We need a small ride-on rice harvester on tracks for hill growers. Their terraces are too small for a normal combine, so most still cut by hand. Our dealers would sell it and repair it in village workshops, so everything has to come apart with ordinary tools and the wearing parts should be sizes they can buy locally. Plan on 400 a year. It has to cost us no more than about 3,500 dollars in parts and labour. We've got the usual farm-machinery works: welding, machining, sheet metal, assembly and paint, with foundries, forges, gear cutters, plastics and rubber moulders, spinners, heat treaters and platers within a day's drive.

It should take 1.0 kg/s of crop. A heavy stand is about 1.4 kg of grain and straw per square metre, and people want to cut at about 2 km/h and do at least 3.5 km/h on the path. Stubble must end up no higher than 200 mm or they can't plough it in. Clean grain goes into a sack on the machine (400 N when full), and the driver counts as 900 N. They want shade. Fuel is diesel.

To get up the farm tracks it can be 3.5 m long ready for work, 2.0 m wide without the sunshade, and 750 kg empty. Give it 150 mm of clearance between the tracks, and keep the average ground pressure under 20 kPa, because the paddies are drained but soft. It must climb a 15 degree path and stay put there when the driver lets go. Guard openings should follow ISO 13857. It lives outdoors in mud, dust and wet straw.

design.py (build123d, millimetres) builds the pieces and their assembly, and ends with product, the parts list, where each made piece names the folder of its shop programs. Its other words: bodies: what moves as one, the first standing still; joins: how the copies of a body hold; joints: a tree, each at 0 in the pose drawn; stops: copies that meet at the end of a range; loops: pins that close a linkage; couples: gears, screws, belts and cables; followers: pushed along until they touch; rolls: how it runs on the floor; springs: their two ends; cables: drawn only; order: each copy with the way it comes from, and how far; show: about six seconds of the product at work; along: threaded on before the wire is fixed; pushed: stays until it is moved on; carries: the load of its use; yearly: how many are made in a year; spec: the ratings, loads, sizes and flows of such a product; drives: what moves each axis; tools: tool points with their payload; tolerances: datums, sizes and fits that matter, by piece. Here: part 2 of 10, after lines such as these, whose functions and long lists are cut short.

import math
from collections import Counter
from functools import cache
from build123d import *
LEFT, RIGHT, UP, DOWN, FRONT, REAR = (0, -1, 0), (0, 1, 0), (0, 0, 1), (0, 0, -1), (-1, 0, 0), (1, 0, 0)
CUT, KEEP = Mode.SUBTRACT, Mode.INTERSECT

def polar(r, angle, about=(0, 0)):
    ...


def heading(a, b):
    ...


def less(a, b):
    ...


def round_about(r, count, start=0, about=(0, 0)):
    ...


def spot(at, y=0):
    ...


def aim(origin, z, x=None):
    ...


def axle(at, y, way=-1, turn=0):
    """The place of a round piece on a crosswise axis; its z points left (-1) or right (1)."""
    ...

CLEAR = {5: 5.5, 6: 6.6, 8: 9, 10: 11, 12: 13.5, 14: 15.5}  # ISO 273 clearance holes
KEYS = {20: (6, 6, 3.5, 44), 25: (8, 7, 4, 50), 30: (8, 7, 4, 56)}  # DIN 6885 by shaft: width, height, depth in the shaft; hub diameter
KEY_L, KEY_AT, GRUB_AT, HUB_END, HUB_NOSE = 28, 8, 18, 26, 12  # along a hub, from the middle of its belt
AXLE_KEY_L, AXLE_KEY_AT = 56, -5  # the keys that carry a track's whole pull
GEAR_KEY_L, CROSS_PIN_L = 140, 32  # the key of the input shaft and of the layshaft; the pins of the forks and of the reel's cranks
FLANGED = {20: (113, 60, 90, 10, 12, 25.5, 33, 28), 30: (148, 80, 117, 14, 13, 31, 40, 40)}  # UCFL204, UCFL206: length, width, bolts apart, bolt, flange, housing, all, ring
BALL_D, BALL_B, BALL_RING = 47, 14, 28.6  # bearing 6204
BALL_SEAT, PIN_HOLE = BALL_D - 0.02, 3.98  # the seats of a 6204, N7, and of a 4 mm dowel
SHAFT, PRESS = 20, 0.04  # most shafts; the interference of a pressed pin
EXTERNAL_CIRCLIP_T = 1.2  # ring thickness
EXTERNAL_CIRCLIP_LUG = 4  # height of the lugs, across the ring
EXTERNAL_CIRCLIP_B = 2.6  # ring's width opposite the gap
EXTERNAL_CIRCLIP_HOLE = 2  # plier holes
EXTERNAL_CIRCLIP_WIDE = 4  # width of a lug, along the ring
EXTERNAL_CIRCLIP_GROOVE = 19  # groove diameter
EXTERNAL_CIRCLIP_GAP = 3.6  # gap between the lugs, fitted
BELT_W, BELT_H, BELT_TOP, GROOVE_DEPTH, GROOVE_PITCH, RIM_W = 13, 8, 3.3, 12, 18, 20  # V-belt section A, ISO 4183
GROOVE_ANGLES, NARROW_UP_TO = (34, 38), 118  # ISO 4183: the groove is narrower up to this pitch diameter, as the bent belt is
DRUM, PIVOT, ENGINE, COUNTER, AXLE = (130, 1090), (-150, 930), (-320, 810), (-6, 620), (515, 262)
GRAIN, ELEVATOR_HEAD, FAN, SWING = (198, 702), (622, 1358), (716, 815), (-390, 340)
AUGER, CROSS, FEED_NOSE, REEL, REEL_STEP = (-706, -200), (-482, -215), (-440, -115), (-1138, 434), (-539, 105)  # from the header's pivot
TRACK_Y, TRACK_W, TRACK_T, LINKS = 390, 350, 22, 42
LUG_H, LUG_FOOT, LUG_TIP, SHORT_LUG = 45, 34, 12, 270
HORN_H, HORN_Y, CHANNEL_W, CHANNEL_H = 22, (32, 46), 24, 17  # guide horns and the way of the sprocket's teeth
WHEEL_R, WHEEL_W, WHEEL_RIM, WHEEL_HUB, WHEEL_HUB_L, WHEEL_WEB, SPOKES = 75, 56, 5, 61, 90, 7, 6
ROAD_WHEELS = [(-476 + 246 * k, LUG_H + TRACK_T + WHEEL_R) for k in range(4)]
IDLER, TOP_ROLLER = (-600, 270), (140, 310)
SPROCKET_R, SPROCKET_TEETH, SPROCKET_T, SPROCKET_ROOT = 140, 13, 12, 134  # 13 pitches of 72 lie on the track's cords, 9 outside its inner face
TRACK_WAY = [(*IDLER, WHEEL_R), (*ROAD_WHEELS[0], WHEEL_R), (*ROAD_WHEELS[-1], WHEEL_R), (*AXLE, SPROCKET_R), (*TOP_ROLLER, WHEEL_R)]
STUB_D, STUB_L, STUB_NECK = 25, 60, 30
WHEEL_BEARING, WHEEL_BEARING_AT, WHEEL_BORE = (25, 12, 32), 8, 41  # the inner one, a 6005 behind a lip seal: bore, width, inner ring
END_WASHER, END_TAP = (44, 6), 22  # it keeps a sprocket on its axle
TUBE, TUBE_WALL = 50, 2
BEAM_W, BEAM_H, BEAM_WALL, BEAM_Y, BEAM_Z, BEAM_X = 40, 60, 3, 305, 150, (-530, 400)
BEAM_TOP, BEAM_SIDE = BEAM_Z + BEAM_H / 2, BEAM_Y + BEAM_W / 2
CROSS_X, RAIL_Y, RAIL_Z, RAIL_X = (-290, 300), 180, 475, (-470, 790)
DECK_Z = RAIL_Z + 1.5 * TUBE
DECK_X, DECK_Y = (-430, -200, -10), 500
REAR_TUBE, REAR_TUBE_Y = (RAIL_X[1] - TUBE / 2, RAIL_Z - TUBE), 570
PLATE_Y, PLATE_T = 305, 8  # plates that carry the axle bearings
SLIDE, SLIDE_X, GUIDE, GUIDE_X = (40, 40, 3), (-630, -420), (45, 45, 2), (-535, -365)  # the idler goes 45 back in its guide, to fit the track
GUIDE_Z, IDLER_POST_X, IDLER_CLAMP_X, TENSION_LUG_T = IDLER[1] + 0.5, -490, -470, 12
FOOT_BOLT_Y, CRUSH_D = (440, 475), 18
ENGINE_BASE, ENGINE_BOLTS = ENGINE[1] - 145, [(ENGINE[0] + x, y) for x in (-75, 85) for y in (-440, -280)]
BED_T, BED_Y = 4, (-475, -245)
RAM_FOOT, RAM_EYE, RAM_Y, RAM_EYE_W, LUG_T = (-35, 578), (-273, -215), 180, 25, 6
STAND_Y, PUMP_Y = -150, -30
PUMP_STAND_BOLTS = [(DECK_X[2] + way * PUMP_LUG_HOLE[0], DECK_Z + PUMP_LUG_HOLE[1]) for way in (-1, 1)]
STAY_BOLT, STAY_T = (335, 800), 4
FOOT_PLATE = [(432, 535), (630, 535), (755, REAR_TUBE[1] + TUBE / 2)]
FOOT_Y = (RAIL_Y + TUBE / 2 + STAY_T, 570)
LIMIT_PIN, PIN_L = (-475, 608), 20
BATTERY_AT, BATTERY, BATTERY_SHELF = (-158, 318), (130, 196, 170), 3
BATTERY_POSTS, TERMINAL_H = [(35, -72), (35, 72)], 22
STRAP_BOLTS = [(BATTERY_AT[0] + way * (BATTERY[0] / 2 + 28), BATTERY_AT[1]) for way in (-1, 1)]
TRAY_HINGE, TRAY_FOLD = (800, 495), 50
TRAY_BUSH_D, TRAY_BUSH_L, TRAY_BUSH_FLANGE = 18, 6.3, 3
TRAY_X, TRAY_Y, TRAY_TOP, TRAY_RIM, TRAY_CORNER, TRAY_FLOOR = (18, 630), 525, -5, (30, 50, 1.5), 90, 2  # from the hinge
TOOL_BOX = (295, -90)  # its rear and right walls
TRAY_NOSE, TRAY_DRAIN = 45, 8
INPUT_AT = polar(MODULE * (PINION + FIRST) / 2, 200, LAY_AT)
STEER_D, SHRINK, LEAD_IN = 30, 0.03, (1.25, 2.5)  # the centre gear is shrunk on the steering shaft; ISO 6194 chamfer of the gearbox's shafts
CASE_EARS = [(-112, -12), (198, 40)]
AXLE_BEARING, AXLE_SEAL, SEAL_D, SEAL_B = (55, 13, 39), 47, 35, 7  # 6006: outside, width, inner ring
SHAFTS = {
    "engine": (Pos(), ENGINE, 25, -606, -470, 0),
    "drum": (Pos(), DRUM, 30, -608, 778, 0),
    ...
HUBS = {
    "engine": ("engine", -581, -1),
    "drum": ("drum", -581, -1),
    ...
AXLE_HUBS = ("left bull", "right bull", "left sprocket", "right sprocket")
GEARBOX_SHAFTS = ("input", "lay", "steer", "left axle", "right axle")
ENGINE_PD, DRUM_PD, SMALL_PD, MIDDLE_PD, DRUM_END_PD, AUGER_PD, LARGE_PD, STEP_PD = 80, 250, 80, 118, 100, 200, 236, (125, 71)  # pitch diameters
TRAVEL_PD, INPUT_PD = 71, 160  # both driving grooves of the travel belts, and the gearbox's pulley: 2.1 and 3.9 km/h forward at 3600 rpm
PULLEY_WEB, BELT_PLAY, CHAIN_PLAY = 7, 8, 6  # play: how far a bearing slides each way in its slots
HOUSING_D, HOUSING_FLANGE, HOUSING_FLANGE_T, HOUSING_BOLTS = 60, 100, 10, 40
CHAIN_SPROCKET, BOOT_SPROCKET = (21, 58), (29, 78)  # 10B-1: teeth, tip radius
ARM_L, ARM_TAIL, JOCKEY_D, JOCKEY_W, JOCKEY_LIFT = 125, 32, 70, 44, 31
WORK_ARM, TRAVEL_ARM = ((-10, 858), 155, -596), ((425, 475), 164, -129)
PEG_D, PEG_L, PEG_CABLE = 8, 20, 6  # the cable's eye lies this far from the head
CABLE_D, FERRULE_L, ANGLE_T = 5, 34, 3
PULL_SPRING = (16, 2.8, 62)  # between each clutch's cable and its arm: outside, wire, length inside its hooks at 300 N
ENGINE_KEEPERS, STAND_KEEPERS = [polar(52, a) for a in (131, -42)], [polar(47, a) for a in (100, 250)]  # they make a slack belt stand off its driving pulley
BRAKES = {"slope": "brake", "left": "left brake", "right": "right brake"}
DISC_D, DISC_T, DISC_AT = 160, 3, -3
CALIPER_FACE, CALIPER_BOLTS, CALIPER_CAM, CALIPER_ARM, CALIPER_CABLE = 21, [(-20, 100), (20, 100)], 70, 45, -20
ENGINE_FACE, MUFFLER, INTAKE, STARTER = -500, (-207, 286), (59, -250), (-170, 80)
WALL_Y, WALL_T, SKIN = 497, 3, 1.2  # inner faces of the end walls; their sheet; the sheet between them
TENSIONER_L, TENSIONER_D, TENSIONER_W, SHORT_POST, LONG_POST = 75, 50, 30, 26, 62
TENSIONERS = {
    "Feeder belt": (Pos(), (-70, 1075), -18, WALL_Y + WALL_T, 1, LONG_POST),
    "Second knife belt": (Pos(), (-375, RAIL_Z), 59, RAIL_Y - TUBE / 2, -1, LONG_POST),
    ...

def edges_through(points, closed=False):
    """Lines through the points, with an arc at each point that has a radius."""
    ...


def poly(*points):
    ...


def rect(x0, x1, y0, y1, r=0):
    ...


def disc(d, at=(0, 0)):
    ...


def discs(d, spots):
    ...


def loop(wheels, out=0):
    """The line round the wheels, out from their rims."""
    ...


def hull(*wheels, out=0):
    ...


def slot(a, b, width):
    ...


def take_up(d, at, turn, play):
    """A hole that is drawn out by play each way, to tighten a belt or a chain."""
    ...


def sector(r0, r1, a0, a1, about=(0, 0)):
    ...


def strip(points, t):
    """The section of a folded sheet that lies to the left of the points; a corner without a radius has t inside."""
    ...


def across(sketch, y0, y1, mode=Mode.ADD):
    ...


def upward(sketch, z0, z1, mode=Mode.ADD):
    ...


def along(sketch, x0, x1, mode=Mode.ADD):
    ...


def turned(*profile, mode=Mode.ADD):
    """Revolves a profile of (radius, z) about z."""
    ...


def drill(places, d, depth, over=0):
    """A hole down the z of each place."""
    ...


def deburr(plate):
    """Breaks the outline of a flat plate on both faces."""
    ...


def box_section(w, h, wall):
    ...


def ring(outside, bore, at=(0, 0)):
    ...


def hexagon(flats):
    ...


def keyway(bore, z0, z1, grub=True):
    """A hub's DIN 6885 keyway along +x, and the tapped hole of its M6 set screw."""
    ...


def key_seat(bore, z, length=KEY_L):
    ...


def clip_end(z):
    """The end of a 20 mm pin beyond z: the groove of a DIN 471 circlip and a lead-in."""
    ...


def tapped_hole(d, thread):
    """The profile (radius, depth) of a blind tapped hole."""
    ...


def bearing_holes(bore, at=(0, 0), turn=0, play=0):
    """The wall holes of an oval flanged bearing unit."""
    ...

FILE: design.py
@cache
def set_screw(length):
    with BuildPart() as screw:
        upward(disc(6), -length, 0)
        upward(hexagon(3), -3, 0, CUT)
    return screw.part


@cache
def parallel_key(bore, length=KEY_L):
    width, height, depth, _ = KEYS[bore]
    with BuildPart() as key:
        along(slot((0, (width - length) / 2), (0, (length - width) / 2), width), bore / 2 - depth, bore / 2 - depth + height)
    return key.part


@cache
def sleeve(outside, bore, length):
    with BuildPart() as part:
        upward(ring(outside, bore) if bore else disc(outside), 0, length)
    return part.part


def outer_ring():
    return sleeve(BALL_D, BALL_RING + 0.1, BALL_B)


def inner_ring():
    return sleeve(BALL_RING, SHAFT, BALL_B)


@cache
def circlip():
    inner = EXTERNAL_CIRCLIP_GROOVE / 2  # it sits on the groove's floor
    across = EXTERNAL_CIRCLIP_GAP / 2 + EXTERNAL_CIRCLIP_WIDE / 2  # from the middle to a plier hole
    with BuildPart() as ring:
        with BuildSketch() as flat:
            with Locations((0, 0.2 * EXTERNAL_CIRCLIP_B)):
                Circle(inner + 0.8 * EXTERNAL_CIRCLIP_B)  # off centre: the ring thins towards its lugs
            with Locations((-across, -0.6 * inner), (across, -0.6 * inner)):
                Rectangle(EXTERNAL_CIRCLIP_WIDE, inner + EXTERNAL_CIRCLIP_LUG, align=(Align.CENTER, Align.MAX))
            Circle(inner + EXTERNAL_CIRCLIP_LUG, mode=Mode.INTERSECT)
            Circle(inner, mode=Mode.SUBTRACT)
            Rectangle(EXTERNAL_CIRCLIP_GAP, inner + 2 * EXTERNAL_CIRCLIP_LUG, align=(Align.CENTER, Align.MAX), mode=Mode.SUBTRACT)
            fillet(flat.vertices(), 0.15 * EXTERNAL_CIRCLIP_B)
            down = math.sqrt((inner + EXTERNAL_CIRCLIP_LUG - EXTERNAL_CIRCLIP_HOLE) ** 2 - across**2)
            with Locations((-across, -down), (across, -down)):
                Circle(EXTERNAL_CIRCLIP_HOLE / 2, mode=Mode.SUBTRACT)  # for the pliers
        extrude(amount=EXTERNAL_CIRCLIP_T)
    return ring.part


@cache
def flanged_housing(bore):
    length, width, apart, bolt, flange, tall, _, inner = FLANGED[bore]
    ear = (length - apart) / 2
    with BuildPart() as housing:
        upward([hull((0, 0, width / 2), (way * apart / 2, 0, ear)) for way in (-1, 1)], 0, flange)
        turned((0, flange), (width / 2 - 2, flange), (0.44 * width, tall), (0, tall))
        upward([disc(inner + 0.1), *discs(bolt + 2, round_about(apart / 2, 2))], 0, tall, CUT)
        upward(disc(6, (0, width / 2 - 4)), flange, tall + 4)  # grease nipple
    return housing.part


@cache
def flanged_ring(bore):
    with BuildPart() as inner:
        upward(ring(FLANGED[bore][7], bore), 2, FLANGED[bore][6])
        along(disc(6, (0, FLANGED[bore][6] - 4)), 0, bore, CUT)
    return inner.part


def ring_screw(place, bore):
    return place * aim((bore / 2 + 5, 0, FLANGED[bore][6] - 4), REAR) * set_screw(5)


def flanged_bolts(places, bore):
    return [place * Pos(way * FLANGED[bore][2] / 2, 0, FLANGED[bore][4]) for place in places for way in (-1, 1)]


def groove_slope(pitch):
    return math.tan(math.radians(GROOVE_ANGLES[pitch > NARROW_UP_TO] / 2))


def belt_section(edge, end, wheel):
    way, low = edge % end, BELT_W / 2 - BELT_H * groove_slope(2 * abs(wheel[2]))
    return Plane(edge @ end, (way.Y, -way.X, 0), way) * poly((BELT_TOP, -BELT_W / 2), (BELT_TOP, BELT_W / 2), (BELT_TOP - BELT_H, low), (BELT_TOP - BELT_H, -low))


def v_belt(wheels):
    """An A-section belt round pitch circles (x, y, r); bent round a pulley, its flanks close to the angle of the groove."""
    edges = loop(wheels)
    with BuildPart() as belt:
        for wheel, following, arc, run in zip(wheels, wheels[1:] + wheels[:1], edges[::2], edges[1::2]):
            sweep(belt_section(arc, 0, wheel), arc)
            loft([belt_section(run, 0, wheel), belt_section(run, 1, following)], ruled=True)
    return belt.part


# ---- Tracks and wheels


@cache
def make_track():
    line = Wire(loop(TRACK_WAY))
    links = [Plane(spot(tuple(line @ (k / LINKS))), spot(tuple(line % (k / LINKS))), LEFT) for k in range(LINKS)]
    lug = poly((-LUG_FOOT / 2, 4 - TRACK_T), (-LUG_TIP / 2, -TRACK_T - LUG_H), (LUG_TIP / 2, -TRACK_T - LUG_H), (LUG_FOOT / 2, 4 - TRACK_T))
    horn = poly((-16, -4), (16, -4), (6, HORN_H), (-6, HORN_H))
    lugs = []
    for width in (TRACK_W, SHORT_LUG):
        with BuildPart() as one:
            upward(lug, -width / 2, width / 2)
            along(poly((0, -width / 2), (-TRACK_T, -width / 2), (-TRACK_T - LUG_H, 22 - width / 2), (-TRACK_T - LUG_H, width / 2 - 22), (-TRACK_T, width / 2), (0, width / 2)), -LUG_FOOT, LUG_FOOT, KEEP)
            upward(horn, *HORN_Y)
            upward(horn, -HORN_Y[1], -HORN_Y[0])
        lugs.append(one.part)
    with BuildPart() as track:
        across(hull(*TRACK_WAY, out=TRACK_T) - hull(*TRACK_WAY), -TRACK_W / 2 - 1, TRACK_W / 2 + 1)
        across(hull(*TRACK_WAY, out=CHANNEL_H), -CHANNEL_W / 2, CHANNEL_W / 2, CUT)
        add([solid for k, link in enumerate(links) for solid in (link * lugs[k % 2]).solids()])
    return track.part


def spoke_windows(r0, r1, count, spoke):
    """The openings between the spokes of a cast wheel."""
    window = sector(r0, r1, 0, 360 / count) - [Rot(0, 0, a) * rect(0, 2 * r1, -spoke / 2, spoke / 2) for a in (0, 360 / count)]
    return [Rot(0, 0, 360 * k / count) * window.face().fillet_2d(4, window.vertices()) for k in range(count)]


def cast_web(hub, rim, web, z0, z1, hub_ends, count, spoke, stock):
    """A cast wheel about z = 0: hub, spoked web and rim, with 2 degrees of draft; stock stands on the hub's ends and on the rim."""
    lean = math.tan(math.radians(2))
    half = lambda rim_z, hub_z: [(0, hub_z), (hub - abs(hub_z) * lean, hub_z), (hub, math.copysign(web / 2, hub_z), 3), (rim[0], math.copysign(web / 2, rim_z), 3), (rim[0] + abs(rim_z) * lean, rim_z), (rim[1] + stock, rim_z)]
    parting = [(rim[1] + stock + z1 * lean, 0)] if stock else []
    turned(*half(z0, hub_ends[0] - stock), *parting, *half(z1, hub_ends[1] + stock)[::-1])
    extrude(spoke_windows(hub + 5, rim[0] - 5, count, spoke), amount=web, both=True, taper=-2, mode=CUT)


def wheel_blank(stock=0):
    with BuildPart() as blank:
        cast_web(WHEEL_HUB / 2, (WHEEL_R - WHEEL_RIM, WHEEL_R), WHEEL_WEB, -WHEEL_W / 2, WHEEL_W / 2, (-WHEEL_HUB_L / 2, WHEEL_HUB_L / 2 + 12), SPOKES, 14, stock)
    return blank.part


@cache
def make_road_wheel():
    end, seat, bore = WHEEL_HUB_L / 2, BALL_SEAT / 2, WHEEL_BORE / 2
    inner = WHEEL_BEARING_AT + WHEEL_BEARING[1] - end
    with BuildPart() as wheel:
        add(wheel_blank())
        turned((0, -end), (seat + 0.5, -end), (seat, 0.5 - end), (seat, inner), (bore, inner), (bore, end - BALL_B), (seat, end - BALL_B), (seat, end + 11.5), (seat + 0.5, end + 12), (0, end + 12), mode=CUT)
    return wheel.part


@cache
def end_cap(bore):
    """A rubber-covered cap for an ISO 6194 seal bore."""
    r = bore / 2
    with BuildPart() as cap:
        turned((0, SEAL_B), (r - 1, SEAL_B), (r + 0.03, SEAL_B - 1), (r + 0.03, 0), (r - 2, 0), (r - 2, SEAL_B - 1.5), (0, SEAL_B - 1.5))
    return cap.part


def make_hub_cap():
    return end_cap(BALL_D)


def make_shaft_cap():
    return end_cap(SEAL_D)


@cache
def make_stub_axle():
    """Its neck is welded against the beam and carries the seal's lip; it thins toward the outer bearing."""
    neck, seat, root = STUB_NECK / 2, WHEEL_BEARING[0] / 2, BEAM_W - STUB_L
    with BuildPart() as stub:
        turned((0, -STUB_L), (STUB_D / 2 - 1, -STUB_L), (STUB_D / 2, 1 - STUB_L), (STUB_D / 2, root), (neck, root), (neck, WHEEL_BEARING_AT - 2), (neck - 0.7, WHEEL_BEARING_AT), (seat, WHEEL_BEARING_AT), (seat, 22), (SHAFT / 2, 60), *clip_end(WHEEL_HUB_L))
    return stub.part


@cache
def make_track_sprocket():
    step = 360 / SPROCKET_TEETH
    tooth = [(SPROCKET_ROOT, -8, 8), (SPROCKET_R + CHANNEL_H, -3), (SPROCKET_R + CHANNEL_H, 3), (SPROCKET_ROOT, 8, 8)]
    with BuildPart() as sprocket:
        upward(poly(*[(*polar(r, k * step + a), *corner) for k in range(SPROCKET_TEETH) for r, a, *corner in tooth]), -SPROCKET_T / 2, SPROCKET_T / 2)
        upward([disc(KEYS[30][3] + 0.3), *discs(66, round_about(84, 6))], -SPROCKET_T, SPROCKET_T, CUT)
    return sprocket.part


def plain_hub(bore, back):
    r = KEYS[bore][3] / 2
    with BuildPart() as hub:
        turned((bore / 2 + 0.5, -back), (r - 1, -back), (r, 1 - back), (r, HUB_END - 1), (r - 1, HUB_END), (bore / 2 + 0.5, HUB_END), (bore / 2, HUB_END - 0.5), (bore / 2, 0.5 - back))
        keyway(bore, -back, HUB_END)
    return hub.part


@cache
def make_sprocket_hub():
    """It lies between the bearing's inner ring and the end washer."""
    return plain_hub(30, TRACK_Y - PLATE_Y - PLATE_T - FLANGED[30][6])


@cache
def make_axle_end_washer():
    return sleeve(END_WASHER[0], CLEAR[10], END_WASHER[1])


# ---- Main frame


@cache
def make_roller_beam():
    with BuildPart() as beam:
        along(box_section(BEAM_W, BEAM_H, BEAM_WALL), *BEAM_X)
        across(discs(STUB_D, [(x, z - BEAM_Z) for x, z in ROAD_WHEELS]), -BEAM_W, BEAM_W, CUT)
    return beam.part


@cache
def make_roller_post():
    with BuildPart() as post:
        upward(box_section(BEAM_H, BEAM_W, BEAM_WALL), 0, TOP_ROLLER[1] - BEAM_TOP + 30)
        across(disc(STUB_D, (0, TOP_ROLLER[1] - BEAM_TOP)), -BEAM_W, BEAM_W, CUT)
    return post.part


def cross_tube(y0, y1, bolts=()):
    with BuildPart() as tube:
        across(box_section(TUBE, TUBE, TUBE_WALL), y0, y1)
        if bolts:
            upward(discs(CRUSH_D + 0.2, [(0, y) for y in bolts]), -TUBE, TUBE, CUT)
    return tube.part


@cache
def make_cross_member():
    return cross_tube(-BEAM_SIDE, BEAM_SIDE)


@cache
def make_frame_post():
    with BuildPart() as post:
        upward(box_section(TUBE, TUBE, TUBE_WALL), 0, RAIL_Z - 1.5 * TUBE - BEAM_TOP)
    return post.part


@cache
def make_frame_rail():
    with BuildPart() as rail:
        along(box_section(TUBE, TUBE, TUBE_WALL), *RAIL_X)
    return rail.part


def make_engine_bearer():
    return cross_tube(-DECK_Y, RAIL_Y + TUBE / 2)


def make_deck_member():
    return cross_tube(-DECK_Y, DECK_Y - 80)


def make_thresher_bearer():
    return cross_tube(-DECK_Y, DECK_Y, [way * y for way in (-1, 1) for y in FOOT_BOLT_Y])


@cache
def make_crush_tube():
    return sleeve(CRUSH_D, CRUSH_D - 7, TUBE)


def make_rear_tube():
    return cross_tube(-REAR_TUBE_Y, REAR_TUBE_Y)


@cache
def make_axle_plate():
    end, top = less((BEAM_X[1], BEAM_Z - 25), AXLE), BEAM_TOP - AXLE[1]
    with BuildPart() as plate:
        across(poly(end, (end[0], top), (-180, top), (-180, top + 20), (-70, 75, 40), (85, 75, 30), (85, -50, 30)), 0, PLATE_T)
        across([slot((0, 0), (0, -120), 36), *bearing_holes(30)[1:]], 0, PLATE_T, CUT)  # the gearbox is lifted in with its axles
    return plate.part


@cache
def make_idler_post():
    with BuildPart() as post:
        upward(box_section(BEAM_H, BEAM_W, BEAM_WALL), 0, GUIDE_Z - GUIDE[1] / 2 - BEAM_TOP)
    return post.part


@cache
def make_idler_guide():
    with BuildPart() as guide:
        along(box_section(*GUIDE), *GUIDE_X)
        upward(disc(CLEAR[8], (IDLER_CLAMP_X, 0)), 0, GUIDE[1], CUT)
    return guide.part


@cache
def make_idler_slide():
    with BuildPart() as slide:
        along(box_section(*SLIDE), *SLIDE_X)
        across(disc(STUB_D, (IDLER[0], 0)), -SLIDE[0], SLIDE[0], CUT)
    return slide.part


def make_tube_cap():
    """It shuts an idler's slide or the parasol's socket; the hole drains them."""
    half = SLIDE[0] / 2 - 2
    with BuildPart() as cap:
        along(rect(-half, half, -half, half, 4), 0, LUG_T)
        along(disc(6, (0, -10)), 0, LUG_T, CUT)
    return cap.part


@cache
def make_tension_lug():
    half = GUIDE[0] / 2
    with BuildPart() as lug:
        along(rect(-half, half, -half, half, 4), 0, TENSION_LUG_T)
        along(disc(12), 0, TENSION_LUG_T, CUT)
    return lug.part


def make_engine_bed():
    x0, x1, top = DECK_X[0] - ENGINE[0] - 5, DECK_X[1] - ENGINE[0] + 5, ENGINE_BASE - DECK_Z
    with BuildPart() as bed:
        across(strip([(x1, 0), (x1, top, 12), (x0, top, 12), (x0, 0)], BED_T), *BED_Y)
        upward([take_up(CLEAR[10], (x - ENGINE[0], y), 0, 10) for x, y in ENGINE_BOLTS], top - BED_T, top, CUT)  # the engine slides to tighten the countershaft belt
        upward(rect(-45, 55, ENGINE_BOLTS[0][1] + 25, ENGINE_BOLTS[1][1] - 25, 20), top - BED_T, top, CUT)
    return bed.part


@cache
def make_ram_lug():
    low = DECK_Z - RAM_FOOT[1]
    with BuildPart() as lug:
        across(poly((-22, low - TUBE), (0, low - TUBE), (0, low), (48, low), (20, 22, 20), (-22, 22, 21)), 0, LUG_T)
        across(disc(SHAFT + 0.3), 0, LUG_T, CUT)
    return lug.part


def make_countershaft_stand():
    x, low = less((DECK_X[2], DECK_Z), COUNTER)
    with BuildPart() as stand:
        across(poly((x - 25, low), (x + 25, low), (65, -20, 15), (65, 20, 15), (-5, 62, 20), (-65, 20, 15), (-65, -20, 15)), 0, LUG_T)
        across([*bearing_holes(SHAFT), *discs(CLEAR[10], STAND_KEEPERS)], 0, LUG_T, CUT)
    return stand.part


def make_pump_stand():
    x, low = less((DECK_X[2], DECK_Z + 2), COUNTER)
    with BuildPart() as stand:
        across(poly((x - 28, low), (x + 28, low), (56, -20, 15), (56, 32, 15), (-56, 32, 15), (-56, -20, 15)), 0, LUG_T)
        across([disc(32.3), *discs(CLEAR[8], round_about(40, 2))], 0, LUG_T, CUT)  # two-bolt pump flange, 32 pilot
        across(discs(CLEAR[8], [less(at, COUNTER) for at in PUMP_STAND_BOLTS]), 0, LUG_T, CUT)
    return stand.part


@cache
def make_pump_lug():
    """The pump comes off this lug with its stand, so that the gearbox belt can be changed. A second one stops the travel clutch's sheath."""
    with BuildPart() as lug:
        across(poly((-25, 0), (25, 0), (25, 34, 6), (-25, 34, 6)), 0, LUG_T)
        across(discs(CLEAR[8], [less(at, (DECK_X[2], DECK_Z)) for at in PUMP_STAND_BOLTS]), 0, LUG_T, CUT)
    return lug.part


@cache
def make_swing_bracket():
    x, low = CROSS_X[0] - SWING[0], BEAM_TOP + TUBE - SWING[1]
    with BuildPart() as bracket:
        across(poly((x - 25, low - 40), (x - 25, low), (x + 25, low), (x + 25, low + 30), (30, 56, 50), (-56, 56, 52), (-56, -35, 50)), 0, LUG_T)
        across(disc(HOUSING_D + 0.3), 0, LUG_T, CUT)
    return bracket.part


def make_front_gearbox_bracket():
    x, top = CROSS_X[1] - AXLE[0], BEAM_TOP + TUBE - AXLE[1]
    with BuildPart() as bracket:
        across(poly((x + 25, top - 44), (CASE_EARS[0][0] + 16, top - 20, 8), (CASE_EARS[0][0] + 16, CASE_EARS[0][1] + 22, 12), (x - 20, top + 25), (x - 20, top), (x + 25, top)), 0, PLATE_T)
        across(disc(CLEAR[12], CASE_EARS[0]), 0, PLATE_T, CUT)
    return bracket.part


def make_rear_gearbox_bracket():
    (x, z), ear = less(REAR_TUBE, AXLE), CASE_EARS[1]
    with BuildPart() as bracket:
        across(poly((x + 25, z - 25), (x - 18, z - 25), (x - 18, ear[1] + 40, 20), (ear[0] - 16, ear[1] + 16, 10), (ear[0] - 16, ear[1] - 18, 10), (x + 25, ear[1] - 18, 40)), 0, PLATE_T)
        across(disc(CLEAR[12], ear), 0, PLATE_T, CUT)
    return bracket.part


@cache
def make_thresher_stay():
    low = RAIL_Z - 15 - STAY_BOLT[1]
    with BuildPart() as stay:
        across(poly((30, low), (390, low), (295, -255, 30), (150, -75, 40), (12, 26, 16), (-24, -4, 16), (30, -140, 60)), 0, STAY_T)
        across(disc(CLEAR[10]), 0, STAY_T, CUT)
    return stay.part


def foot_plate(way):
    y0, y1 = sorted(way * y for y in FOOT_Y)
    (x0, top), outer = FOOT_PLATE[0], way * FOOT_Y[1]
    with BuildPart() as plate:
        across(strip([less(p, FOOT_PLATE[0]) for p in FOOT_PLATE], 2.5), y0, y1)
        upward(rect(-1, 45, outer - 45, outer + 45) - disc(90, (45, outer - way * 45)), -1, 4, CUT)
    return plate.part


def make_left_foot_plate():
    return foot_plate(-1)


def make_right_foot_plate():
    return foot_plate(1)


@cache
def make_foot_plate_lip():
    _, knee, end = (less(p, FOOT_PLATE[0]) for p in FOOT_PLATE)
    with BuildPart() as lip:
        across(poly((45, 0), (45, -20, 5), (knee[0] - 6, -20, 10), (end[0] - 22, end[1] - 10), (end[0] - 15, end[1] - 10), (end[0] - 15, end[1]), end, (*knee, 2.5)), 0, 4)
    return lip.part


@cache
def make_tray_lug():
    x, low = RAIL_X[1] - TRAY_HINGE[0], REAR_TUBE[1] + TUBE / 2 - TRAY_HINGE[1]
    with BuildPart() as lug:
        across(poly((x - 30, low), (x, low), (x, low - 42), (x + 20, low - 42), (24, 22, 18), (x - 25, 22, 14)), 0, PLATE_T)
        across(disc(12.3), 0, PLATE_T, CUT)
    return lug.part


def make_limit_lug():
    x, low = DECK_X[0] - LIMIT_PIN[0], DECK_Z - LIMIT_PIN[1]
    with BuildPart() as lug:
        across(poly((x - 22, low), (x + 22, low), (22, 22, 18), (-22, 22, 20), (-22, -15, 18)), 0, LUG_T)
        across(disc(STUB_D + 0.2), 0, LUG_T, CUT)
    return lug.part


def pivot_post(length, seat):
    """A welded post that carries a plate of thickness seat behind a circlip."""
    with BuildPart() as post:
        turned((0, -length), (STUB_D / 2 - 1, -length), (STUB_D / 2, 1 - length), (STUB_D / 2, 0), (SHAFT / 2, 0), *clip_end(seat + 0.4))
    return post.part


@cache
def make_link_pin():
    return pivot_post(PIN_L, LUG_T)


def make_battery_shelf():
    with BuildPart() as shelf:
        y = BATTERY[1] / 2 + BATTERY_SHELF + 0.2
        along(strip([(-y, 24), (-y, 0), (y, 0), (y, 24)], BATTERY_SHELF), -BATTERY[0] / 2 - 40, BATTERY[0] / 2 + 40)
        upward(discs(CLEAR[8], [less(at, BATTERY_AT) for at in STRAP_BOLTS]), 0, BATTERY_SHELF, CUT)
    return shelf.part


def make_battery():
    with BuildPart() as battery:
        upward(rect(-BATTERY[0] / 2, BATTERY[0] / 2, -BATTERY[1] / 2, BATTERY[1] / 2, 6), 0, BATTERY[2])
        fillet(battery.edges().filter_by(Plane.XY), 4)
        upward(discs(17, BATTERY_POSTS), BATTERY[2], BATTERY[2] + 18)
    return battery.part


def terminal(length):
    with BuildPart() as clamp:
        upward(rect(-length, 16, -15, 15, 5), 0, TERMINAL_H)
        upward(disc(17), 0, 18, CUT)
    return clamp.part


def make_plus_terminal():
    return terminal(55)


def make_minus_terminal():
    return terminal(25)


def make_battery_pad():
    with BuildPart() as pad:
        upward(rect(-55, 55, -15, 15), 0, 5)
    return pad.part


def battery_strap_line():
    x, top = BATTERY[0] / 2 + 1.2, BATTERY[2] + 5
    return [(-x - 39, 1), (-x, 1, 4), (-x, top, 4), (x, top, 4), (x, 1, 4), (x + 39, 1)]


def make_battery_strap():
    with BuildPart() as strap:
        add(flat_bar(battery_strap_line(), 2, 30))
        across(discs(CLEAR[8], [less(at, BATTERY_AT) for at in STRAP_BOLTS]), 0, 2, CUT)
    return strap.part


# ---- Operator's tray


def tray_line():
    x, y = TRAY_X[1] - TRAY_RIM[0] / 2, TRAY_Y - TRAY_RIM[0] / 2
    return [(TRAY_X[0], -y), (x, -y, TRAY_CORNER), (x, y, TRAY_CORNER), (TRAY_X[0], y)]


def make_tray_rim():
    with BuildPart() as rim:
        sweep(Plane((*tray_line()[0], 0), RIGHT, REAR) * box_section(*TRAY_RIM), Wire(edges_through(tray_line())))
    return rim.part


def make_tray_front_tube():
    with BuildPart() as tube:
        across(box_section(*TRAY_RIM), TRAY_RIM[0] - TRAY_Y, TRAY_Y - TRAY_RIM[0])
    return tube.part


def make_tray_floor():
    x, y = TRAY_X[1] - 8, TRAY_Y - 8
    with BuildPart() as floor:
        upward(poly((TRAY_X[0] + 8, -y), (x, -y, TRAY_CORNER + 7), (x, y, TRAY_CORNER + 7), (TRAY_X[0] + 8, y)), 0, TRAY_FLOOR)
        upward(discs(TRAY_DRAIN, [(x - 60, -y + 70), (x - 60, y - 70)]), 0, TRAY_FLOOR, CUT)
        deburr(floor)
    return floor.part


@cache
def make_tray_cheek():
    heel, low = RAIL_X[1] - TRAY_HINGE[0], REAR_TUBE[1] + TUBE / 2 - TRAY_HINGE[1]
    nose = polar(TRAY_NOSE, 180 + math.degrees(math.asin((-low - 10) / TRAY_NOSE)) - TRAY_FOLD)  # meets the rear tube when the tray is folded
    with BuildPart() as cheek:
        across(poly((0, 22), (-2, -30), (heel, low - 15), (heel, low - 42), (15, low - 42), (60, TRAY_TOP - TRAY_RIM[1] + 5), (215, TRAY_TOP - TRAY_RIM[1] + 5), (215, TRAY_TOP - 4), (40, 22, 30)), 0, 5)
        across(hull((0, 0, 22), (*nose, 10)), 0, 5)
        across(disc(TRAY_BUSH_D + 0.3), 0, 5, CUT)
    return cheek.part


@cache
def make_tray_bush():
    """The hinge bolt draws it up against the lug, so that the cheek stays free."""
    r, end = TRAY_BUSH_D / 2, TRAY_BUSH_FLANGE + TRAY_BUSH_L
    with BuildPart() as bush:
        turned((6.25, 0), (14, 0), (14, TRAY_BUSH_FLANGE), (r, TRAY_BUSH_FLANGE), (r, end - 0.5), (r - 0.5, end), (6.25, end))
    return bush.part


def make_tool_box_wall():
    with BuildPart() as wall:
        upward(strip([(TOOL_BOX[0], TRAY_RIM[0] - TRAY_Y), (*TOOL_BOX, 30), (TRAY_X[0] + TRAY_RIM[0], TOOL_BOX[1])], 2), 0, TRAY_RIM[1])
    return wall.part


def lid_lock():
    return TOOL_BOX[0] - 14, (TOOL_BOX[1] + TRAY_RIM[0] - TRAY_Y) / 2


def make_tool_box_lid():
    with BuildPart() as lid:
        upward(rect(TRAY_X[0] + 18, TOOL_BOX[0] + 2, 18 - TRAY_Y, TOOL_BOX[1] + 2, 28), 0, 2)
        upward([disc(CLEAR[6], lid_lock()), Pos(*lid_lock()) * rect(-55, -20, -18, 18, 4)], 0, 2, CUT)  # screw and finger hole
    return lid.part


@cache
def make_screw_lug():
    with BuildPart() as lug:
        upward(poly((12, -10), (12, 10), (-9, 10, 6), (-9, -10, 6)), -LUG_T, 0)
        upward(disc(6), -LUG_T, 0, CUT)
    return lug.part


# ---- Shafts and pulleys


def shaft_place(name):
    frame, at, _, y0, _, turn = SHAFTS[name]
    return frame * axle(at, y0, 1, turn)


def hub(name):
    shaft, y, way = HUBS[name]
    frame, at, *_, turn = SHAFTS[shaft]
    return frame * axle(at, y, way, turn)


def hubs_on(d, but=()):
    return [hub(name) for name, (shaft, *_) in HUBS.items() if SHAFTS[shaft][2] == d and name not in but]


def keyed_shaft(name, *more):
    """Ground bar, k6 where a ball bearing is pressed on, with a keyway under each hub; more: (y, length) of further keys."""
    _, _, d, y0, y1, _ = SHAFTS[name]
    with BuildPart() as shaft:
        upward(disc(d), 0, y1 - y0)
        if name in GEARBOX_SHAFTS:
            r, top = d / 2, y1 - y0
            turned((0, 0), (r - LEAD_IN[0], 0), (r, LEAD_IN[1]), (r, top - LEAD_IN[1]), (r - LEAD_IN[0], top), (0, top), mode=KEEP)
        for y, length in [(y + way * AXLE_KEY_AT, AXLE_KEY_L) if wheel in AXLE_HUBS else (y + way * KEY_AT, KEY_L) for wheel, (on, y, way) in HUBS.items() if on == name] + list(more):
            key_seat(d, y - y0, length)
    return shaft.part


def make_drum_shaft():
    return keyed_shaft("drum")


def make_countershaft():
    return keyed_shaft("counter", (PUMP_Y + 14.5, KEY_L))


@cache
def make_layshaft():
    """Turned end for end, it serves as the input shaft."""
    return keyed_shaft("lay", (0, GEAR_KEY_L), (KEY_AT - HUBS["input"][1], KEY_L))


def make_steering_shaft():
    return keyed_shaft("steer")


@cache
def make_drive_axle():
    with BuildPart() as shaft:
        add(keyed_shaft("right axle"))
        end = shaft.part.bounding_box().max.Z
        turned(*[(r, end - depth) for r, depth in tapped_hole(10, END_TAP)], mode=CUT)
    return shaft.part


def make_grain_auger_shaft():
    return keyed_shaft("grain")


def make_elevator_shaft():
    return keyed_shaft("elevator")


def make_fan_shaft():
    return keyed_shaft("fan")


def make_feeder_shaft():
    return keyed_shaft("feeder")


def make_feeder_nose_shaft():
    return keyed_shaft("feed nose")


def make_cross_shaft():
    return keyed_shaft("cross")


def make_header_auger_shaft():
    return keyed_shaft("auger")


def make_reel_shaft():
    return keyed_shaft("reel")


def make_crank_shaft():
    return keyed_shaft("crank")


def groove(pitch, z):
    """The profile of an ISO 4183 groove, along rising z."""
    top, low = pitch / 2 + BELT_TOP, BELT_W / 2 - GROOVE_DEPTH * groove_slope(pitch)
    return [(top, z - BELT_W / 2), (top - GROOVE_DEPTH, z - low), (top - GROOVE_DEPTH, z + low), (top, z + BELT_W / 2)]


def rim_back(grooves):
    return -RIM_W / 2 - GROOVE_PITCH * (grooves - 1)


def finish_pulley(bore, pitches):
    """Cuts the grooves, the bore and the keyway."""
    back = rim_back(len(pitches)) + RIM_W / 2 - HUB_NOSE
    for k, pitch in enumerate(pitches):
        cut = groove(pitch, -k * GROOVE_PITCH)
        turned((cut[0][0] + 5, cut[0][1]), *cut, (cut[0][0] + 5, cut[-1][1]), mode=CUT)
    turned((0, back), (bore / 2 + 0.5, back), (bore / 2, back + 0.5), (bore / 2, HUB_END - 0.5), (bore / 2 + 0.5, HUB_END), (0, HUB_END), mode=CUT)
    keyway(bore, back, HUB_END)


def steel_pulley(bore, *pitches):
    """Its last groove may be smaller than the others."""
    back, top, low, boss = rim_back(len(pitches)), pitches[0] / 2 + BELT_TOP, pitches[-1] / 2 + BELT_TOP, KEYS[bore][3] / 2
    nose = bore / 2 + 4.2 + (bore > SHAFT) * 2
    step = [(low, back + GROOVE_PITCH), (top, back + GROOVE_PITCH)] if low < top else []
    with BuildPart() as pulley:
        turned((0, back - 2), (nose, back - 2), (nose, back), (low, back), *step, (top, RIM_W / 2), (boss, RIM_W / 2), (boss, HUB_END - 1), (boss - 1, HUB_END), (0, HUB_END))
        finish_pulley(bore, pitches)
    return pulley.part


def pulley_blank(bore, pitch, grooves, stock=0):
    """Built about the middle of its rim."""
    half, top = (RIM_W / 2 - rim_back(grooves)) / 2, pitch / 2 + BELT_TOP
    with BuildPart() as blank:
        cast_web(KEYS[bore][3] / 2, (top - GROOVE_DEPTH - 6, top), PULLEY_WEB, -half, half, (-half - 2, half + HUB_END - RIM_W / 2), 4, 22, stock)
    return blank.part.moved(Pos(0, 0, RIM_W / 2 - half))


def cast_pulley(bore, pitch, grooves=1):
    with BuildPart() as pulley:
        add(pulley_blank(bore, pitch, grooves))
        finish_pulley(bore, [pitch] * grooves)
    return pulley.part


def make_engine_pulley():
    return steel_pulley(25, ENGINE_PD, ENGINE_PD, TRAVEL_PD)


def make_countershaft_pulley():
    return steel_pulley(SHAFT, TRAVEL_PD)


def make_input_pulley():
    return cast_pulley(SHAFT, INPUT_PD)


@cache
def make_small_pulley():
    return steel_pulley(SHAFT, SMALL_PD)


@cache
def make_middle_pulley():
    return cast_pulley(SHAFT, MIDDLE_PD)


@cache
def make_drum_end_pulley():
    return steel_pulley(30, DRUM_END_PD)


def make_drum_pulley():
    return cast_pulley(30, DRUM_PD, 2)


def make_fan_drive_pulley():
    return cast_pulley(30, AUGER_PD)


@cache
def make_auger_pulley():
    return cast_pulley(SHAFT, AUGER_PD)


@cache
def make_large_pulley():
    return cast_pulley(SHAFT, LARGE_PD)


def two_seats(z0, z1):
    """The bore, along falling z, that takes a 6204 at each end."""
    r = BALL_SEAT / 2
    return [(r + 0.5, z1), (r, z1 - 0.5), (r, z1 - BALL_B), (19, z1 - BALL_B), (19, z0 + BALL_B), (r, z0 + BALL_B), (r, z0 + 0.5), (r + 0.5, z0)]


def make_step_pulley():
    big, small = (pitch / 2 + BELT_TOP for pitch in STEP_PD)
    with BuildPart() as pulley:
        turned((big, 0), *groove(STEP_PD[0], RIM_W / 2), (big, RIM_W), (small, RIM_W), *groove(STEP_PD[1], 1.5 * RIM_W), (small, 2 * RIM_W), *two_seats(0, 2 * RIM_W))
    return pulley.part


def bearing_housing(length, flange_first=True):
    """A flanged tube for two 6204, or for one if it is short; the flange lies from z = 0."""
    r, seat = HOUSING_D / 2, BALL_SEAT / 2
    bore = two_seats(0, length) if length > 2 * BALL_B else [(19, length), (19, BALL_B), (seat, BALL_B), (seat, 0.5), (seat + 0.5, 0)]
    with BuildPart() as housing:
        turned((HOUSING_FLANGE / 2, 0), (HOUSING_FLANGE / 2, HOUSING_FLANGE_T), (r, HOUSING_FLANGE_T), (r, length - 1), (r - 1, length), *bore)
        upward(discs(CLEAR[8], round_about(HOUSING_BOLTS, 3)), 0, HOUSING_FLANGE_T, CUT)
    return housing.part


def flange_screws(place, z=0):
    """Where the three screws of a housing bear: on the flange's back, pointing along the housing."""
    return [place * Pos(*at, z) * Rot(180, 0, 0) for at in round_about(HOUSING_BOLTS, 3)]


def chain_sprocket(teeth, tip):
    step = 360 / teeth
    with BuildPart() as sprocket:
        upward(poly(*[polar(r, step * (k + share)) for k in range(teeth) for r, share in ((tip - 11, -0.32), (tip, -0.08), (tip, 0.08), (tip - 11, 0.32))]), -4.5, 4.5)
        upward(disc(KEYS[SHAFT][3]), -HUB_NOSE, HUB_END)
        upward(disc(SHAFT), -HUB_NOSE, HUB_END, CUT)
        keyway(SHAFT, -HUB_NOSE, HUB_END)
    return sprocket.part


@cache
def make_chain_sprocket():
    return chain_sprocket(*CHAIN_SPROCKET)


def make_boot_sprocket():
    return chain_sprocket(*BOOT_SPROCKET)


def scraper_chain(wheels, count, width, height, strands=(0,)):
    line = Wire(loop(wheels))
    with BuildPart() as chain:
        for z in strands:
            upward(hull(*wheels, out=3) - hull(*wheels, out=-12), z - 10, z + 10)
            upward(hull(*wheels), z - 4.7, z + 4.7, CUT)
        upward([Location(Plane(line @ (k / count), line % (k / count), UP)) * rect(-2, 2, -height, -1) for k in range(count)], -width / 2, width / 2)
    return chain.part


def two_wheels(a, pitch_a, b, pitch_b):
    return [(*a, pitch_a / 2), (*b, pitch_b / 2)]


def belt_plane(name, z=0):
    shaft, y, way = HUBS[name]
    return SHAFTS[shaft][0] * axle((0, 0), y + way * z)


def jockey(arm):
    return polar(ARM_L, arm[1], arm[0])


def clutch_wheels(a, pitch_a, b, pitch_b, arm):
    return [(*a, pitch_a / 2), (*jockey(arm), -JOCKEY_D / 2 - BELT_TOP), (*b, pitch_b / 2)]


def tensioned(belt, a, pitch_a, b, pitch_b):
    _, at, turn, *_ = TENSIONERS[belt]
    return {belt: [(*a, pitch_a / 2), (*polar(TENSIONER_L, turn, at), -TENSIONER_D / 2 - BELT_TOP), (*b, pitch_b / 2)]}

BELTS = {
    "Drum belt": clutch_wheels(ENGINE, ENGINE_PD, DRUM, DRUM_PD, WORK_ARM),
    "Countershaft belt": two_wheels(ENGINE, TRAVEL_PD, COUNTER, MIDDLE_PD),
    "Gearbox belt": clutch_wheels(less(COUNTER, AXLE), TRAVEL_PD, INPUT_AT, INPUT_PD, (less(TRAVEL_ARM[0], AXLE), TRAVEL_ARM[1])),
    "Fan belt": two_wheels(DRUM, AUGER_PD, FAN, SMALL_PD),
    **tensioned("Feeder belt", DRUM, DRUM_END_PD, PIVOT, LARGE_PD),
    **tensioned("Grain auger belt", DRUM, DRUM_END_PD, GRAIN, AUGER_PD),
    **tensioned("Header belt", (0, 0), MIDDLE_PD, CROSS, MIDDLE_PD),
    **tensioned("Second knife belt", PIVOT, MIDDLE_PD, SWING, MIDDLE_PD),
    **tensioned("Header auger belt", CROSS, SMALL_PD, AUGER, AUGER_PD),
    **tensioned("Step belt", AUGER, SMALL_PD, REEL_STEP, STEP_PD[0]),
    "Reel belt": two_wheels(REEL_STEP, STEP_PD[1], REEL, LARGE_PD),
}


# ---- Engine, pump, clutches, brakes and tensioners


def make_engine_block():
    base = ENGINE_BASE - ENGINE[1]
    with BuildPart() as block:
        across(poly((-110, base), (110, base), (110, base + 20), (135, -40, 40), (120, 110, 45), (-115, 110, 45), (-128, -40, 40), (-110, base + 20)), -480, -240)
        across(disc(150), ENGINE_FACE, -480)
        upward(rect(-45, 45, -425, -315, 30), 110, 280)
        for z in range(125, 270, 16):
            upward(rect(-64, 64, -438, -300, 18), z, z + 5)  # cooling fins
        upward(rect(-62, 62, -440, -300, 16), 275, 330)
        upward(rect(-42, 42, -455, -315, 20), 330, 372)  # rocker cover
        upward([rect(-30, -6, -445, -325, 10), rect(6, 30, -445, -325, 10)], 372, 384)
        upward(rect(-92, 14, -494, -436, 4), 105, 235)  # push rod cover with the rating plate
        across(rect(-82, 4, 130, 222, 3), -496, -494)
        across(disc(25.1), ENGINE_FACE, -468, CUT)
        across(discs(8, ENGINE_KEEPERS), ENGINE_FACE, ENGINE_FACE + 12, CUT)
        upward(discs(10, [(x - ENGINE[0], y) for x, y in ENGINE_BOLTS]), base, base + 22, CUT)
    return block.part


def make_engine_covers():
    with BuildPart() as covers:
        across(disc(320), -240, -120)  # flywheel, generator and fan
        across(disc(190), -120, -90)
        upward(rect(-150, 110, -190, -30, 30), 155, 300)  # fuel tank
        upward(disc(56, (-90, -100)), 300, 322)
        upward(rect(-100, 100, -300, -180, 10), 110, 275)  # air shroud
        across(disc(84, STARTER), -480, -330)
        across(disc(46, (STARTER[0] + 8, STARTER[1] + 58)), -450, -340)  # solenoid
        across(disc(60, STARTER), -330, -230)
        across(disc(156, MUFFLER), -520, -270)
        across(sector(76, 84, 35, 125, MUFFLER), -510, -280)  # heat shield
        for y in (-475, -420, -365, -310):
            drill([aim(spot(polar(85, 70, MUFFLER), y), spot(polar(1, 70)))], 26, 7)
        along(disc(40, (-400, 300)), MUFFLER[0], -62)
        along(disc(30, (-290, 250)), MUFFLER[0], -90)
        upward(rect(72, 148, -490, -385, 8), 215, 352)  # fuel filter and regulator
        upward(rect(64, 110, -400, -290), 230, 260)
        upward(disc(144, (INTAKE[0], INTAKE[1] + 25)), 270, 392)  # oil-bath air cleaner
        with BuildSketch(Plane.XZ.offset(-INTAKE[1])):
            add(Pos(INTAKE[0], 0) * poly((0, 390), (30, 390), (30, 455), (70, 455, 6), (70, 490), (78, 490), (78, 500), (58, 506), (56, 522, 4), (0, 526)))
        revolve(axis=Axis((*INTAKE, 0), UP))  # pre-cleaner
        upward(rect(INTAKE[0] + 66, INTAKE[0] + 84, INTAKE[1] - 10, INTAKE[1] + 10), 440, 500)
    return covers.part


def make_engine_shaft():
    return keyed_shaft("engine")


def make_pump_body():
    with BuildPart() as pump:
        upward(slot((-40, 0), (40, 0), 26), 0, 14)
        upward(disc(32), -5, 0)
        upward(rect(-30, 30, -38, 38, 10), 0, 50)
        upward(disc(110), 50, 150)
        upward([disc(30.1), *discs(8, round_about(40, 2))], -5, 14, CUT)
        upward(disc(30.1), 0, 36, CUT)
    return pump.part


def make_pump_rotor():
    with BuildPart() as rotor:
        upward(ring(30, SHAFT), -4, 35)
        keyway(SHAFT, -4, 35, False)
    return rotor.part


def arm_place(arm):
    return axle(arm[0], arm[2], -1, arm[1])


@cache
def make_clutch_arm():
    with BuildPart() as arm:
        upward([hull((0, 0, 22), (ARM_L, 0, 15)), hull((0, 0, 22), (0, -ARM_TAIL, 12))], 0, LUG_T)
        upward([disc(SHAFT + 0.3), disc(12.3, (ARM_L, 0)), disc(PEG_D + 0.2, (0, -ARM_TAIL))], 0, LUG_T, CUT)
    return arm.part


@cache
def make_peg():
    """Its head, at z = 0, keeps a cable's eye on."""
    with BuildPart() as peg:
        turned((0, 0), (6, 0), (6, 2), (PEG_D / 2, 2), (PEG_D / 2, PEG_L), (0, PEG_L))
    return peg.part


@cache
def make_clutch_spring():
    outside, wire, length = PULL_SPRING
    r = (outside - wire) / 2
    first, last = (outside - wire - PEG_D) / 2, length - PEG_D / 2 - r + wire / 2
    with BuildPart() as spring:
        with Locations((first, 0)):
            Torus(outside / 2, wire / 2 - 0.05)
        with Locations((last, 0)):
            Torus(r, wire / 2 - 0.05)
        upward(rect(-1.5, outside, 0, outside), -wire, wire, CUT)
        along(ring(outside, outside - 2 * wire), first + 6.7, last - 5.3)
    return spring.part


def clutch_spring_place(arm, stop):
    peg = polar(ARM_TAIL, arm[1] - 90, arm[0])
    return axle(peg, cable_y(arm), -1, heading(peg, stop))


def make_cable_post():
    """An angle that stands out from the thresher's wall and takes the push of the work clutch's sheath."""
    reach = -WALL_Y - WALL_T - cable_y(WORK_ARM)
    with BuildPart() as post:
        across(strip([(26, -19), (0, -19), (0, 14)], ANGLE_T), -13, reach)
        along(disc(CLEAR[8]), -ANGLE_T, 0, CUT)
    return post.part


def cable_y(arm):
    return arm[2] - PEG_L + PEG_CABLE


@cache
def make_cable_adjuster():
    return sleeve(8, CABLE_D + 0.2, FERRULE_L)


def make_clutch_post():
    return pivot_post(-WORK_ARM[2] - WALL_Y, LUG_T)


@cache
def make_jockey_pulley():
    return sleeve(JOCKEY_D, 22.1, JOCKEY_W)


@cache
def make_jockey_sleeve():
    return sleeve(22, 12.2, JOCKEY_W + 4)


def brake_disc(bore, holes):
    with BuildPart() as plate:
        upward(disc(DISC_D), -DISC_T / 2, DISC_T / 2)
        upward([disc(KEYS[bore][3] + 0.3), *discs(16, round_about(43, holes))], -DISC_T, DISC_T, CUT)
    return plate.part


def make_slope_brake_disc():
    """Plain, for it turns beside the right foot plate."""
    return brake_disc(SHAFT, 0)


@cache
def make_axle_brake_disc():
    return brake_disc(30, 8)


@cache
def make_axle_brake_hub():
    return plain_hub(30, HUB_NOSE)


def caliper_place(name):
    """In the middle of the disc; y points up to the caliper, z out to its bracket."""
    x, y, z = (hub(BRAKES[name]) * Pos(0, 0, DISC_AT)).position
    return axle((x, z), y, math.copysign(1, y), 180 * (y > 0))


def caliper():
    end = CALIPER_CAM + CALIPER_ARM
    with BuildPart() as body:
        upward(rect(-32, 32, 56, 112, 12), -16, CALIPER_FACE)
        upward(slot((20, 100), (46, end), 20), -16, -8)
        upward(rect(40, 52, end - 8, end + 8), CALIPER_CABLE - 6, -8)  # the cable's adjuster
        upward(disc(DISC_D + 6), -DISC_T / 2 - 0.5, DISC_T / 2 + 0.5, CUT)
        upward(disc(12.1, (0, CALIPER_CAM)), -16, -5, CUT)
        upward(discs(8, CALIPER_BOLTS), CALIPER_FACE - 17, CALIPER_FACE, CUT)
        along(disc(CABLE_D + 0.2, (end, CALIPER_CABLE)), 40, 52, CUT)
    return body.part


def caliper_lever():
    with BuildPart() as lever:
        upward(hull((0, 0, 12), (0, CALIPER_ARM, 7)), CALIPER_CABLE - 3, CALIPER_CABLE + 3.8)
        upward(disc(12), CALIPER_CABLE, -5)
    return lever.part


def make_slope_caliper():
    return caliper()


def make_slope_caliper_lever():
    return caliper_lever()


@cache
def make_axle_caliper():
    return caliper()


@cache
def make_axle_caliper_lever():
    return caliper_lever()


@cache
def make_caliper_bracket():
    with BuildPart() as bracket:
        upward(poly((-34, -14, 10), (34, -14, 10), (34, 14, 30), (20, 135), (-20, 135), (-34, 14, 30)), 0, LUG_T)
        upward(discs(CLEAR[8], [(x, 0) for x, _ in CALIPER_BOLTS]), 0, LUG_T, CUT)
    return bracket.part


def tensioner_place(belt):
    """On the end of its post; x runs along the arm, z away from the wall."""
    frame, at, turn, wall, way, post = TENSIONERS[belt]
    return frame * axle(at, wall + way * post, way, turn)


def make_short_tensioner_post():
    with BuildPart() as post:
        upward(ring(STUB_D, 10), -SHORT_POST, 0)
    return post.part


def make_long_tensioner_post():
    with BuildPart() as post:
        upward(disc(STUB_D), -LONG_POST, 0)
        turned(*[(r, -depth) for r, depth in tapped_hole(10, END_TAP)], mode=CUT)
    return post.part


@cache
def make_tensioner_arm():
    """It is swung into the belt by hand, and its bolt then clamps it to the post."""
    with BuildPart() as arm:
        upward(slot((0, 0), (TENSIONER_L, 0), 28), 0, LUG_T)
        upward(discs(10.3, [(0, 0), (TENSIONER_L, 0)]), 0, LUG_T, CUT)
    return arm.part


@cache
def make_tensioner_pulley():
    return sleeve(TENSIONER_D, 18.1, TENSIONER_W)


@cache
def make_tensioner_sleeve():
    return sleeve(18, 10.2, TENSIONER_W + 4)
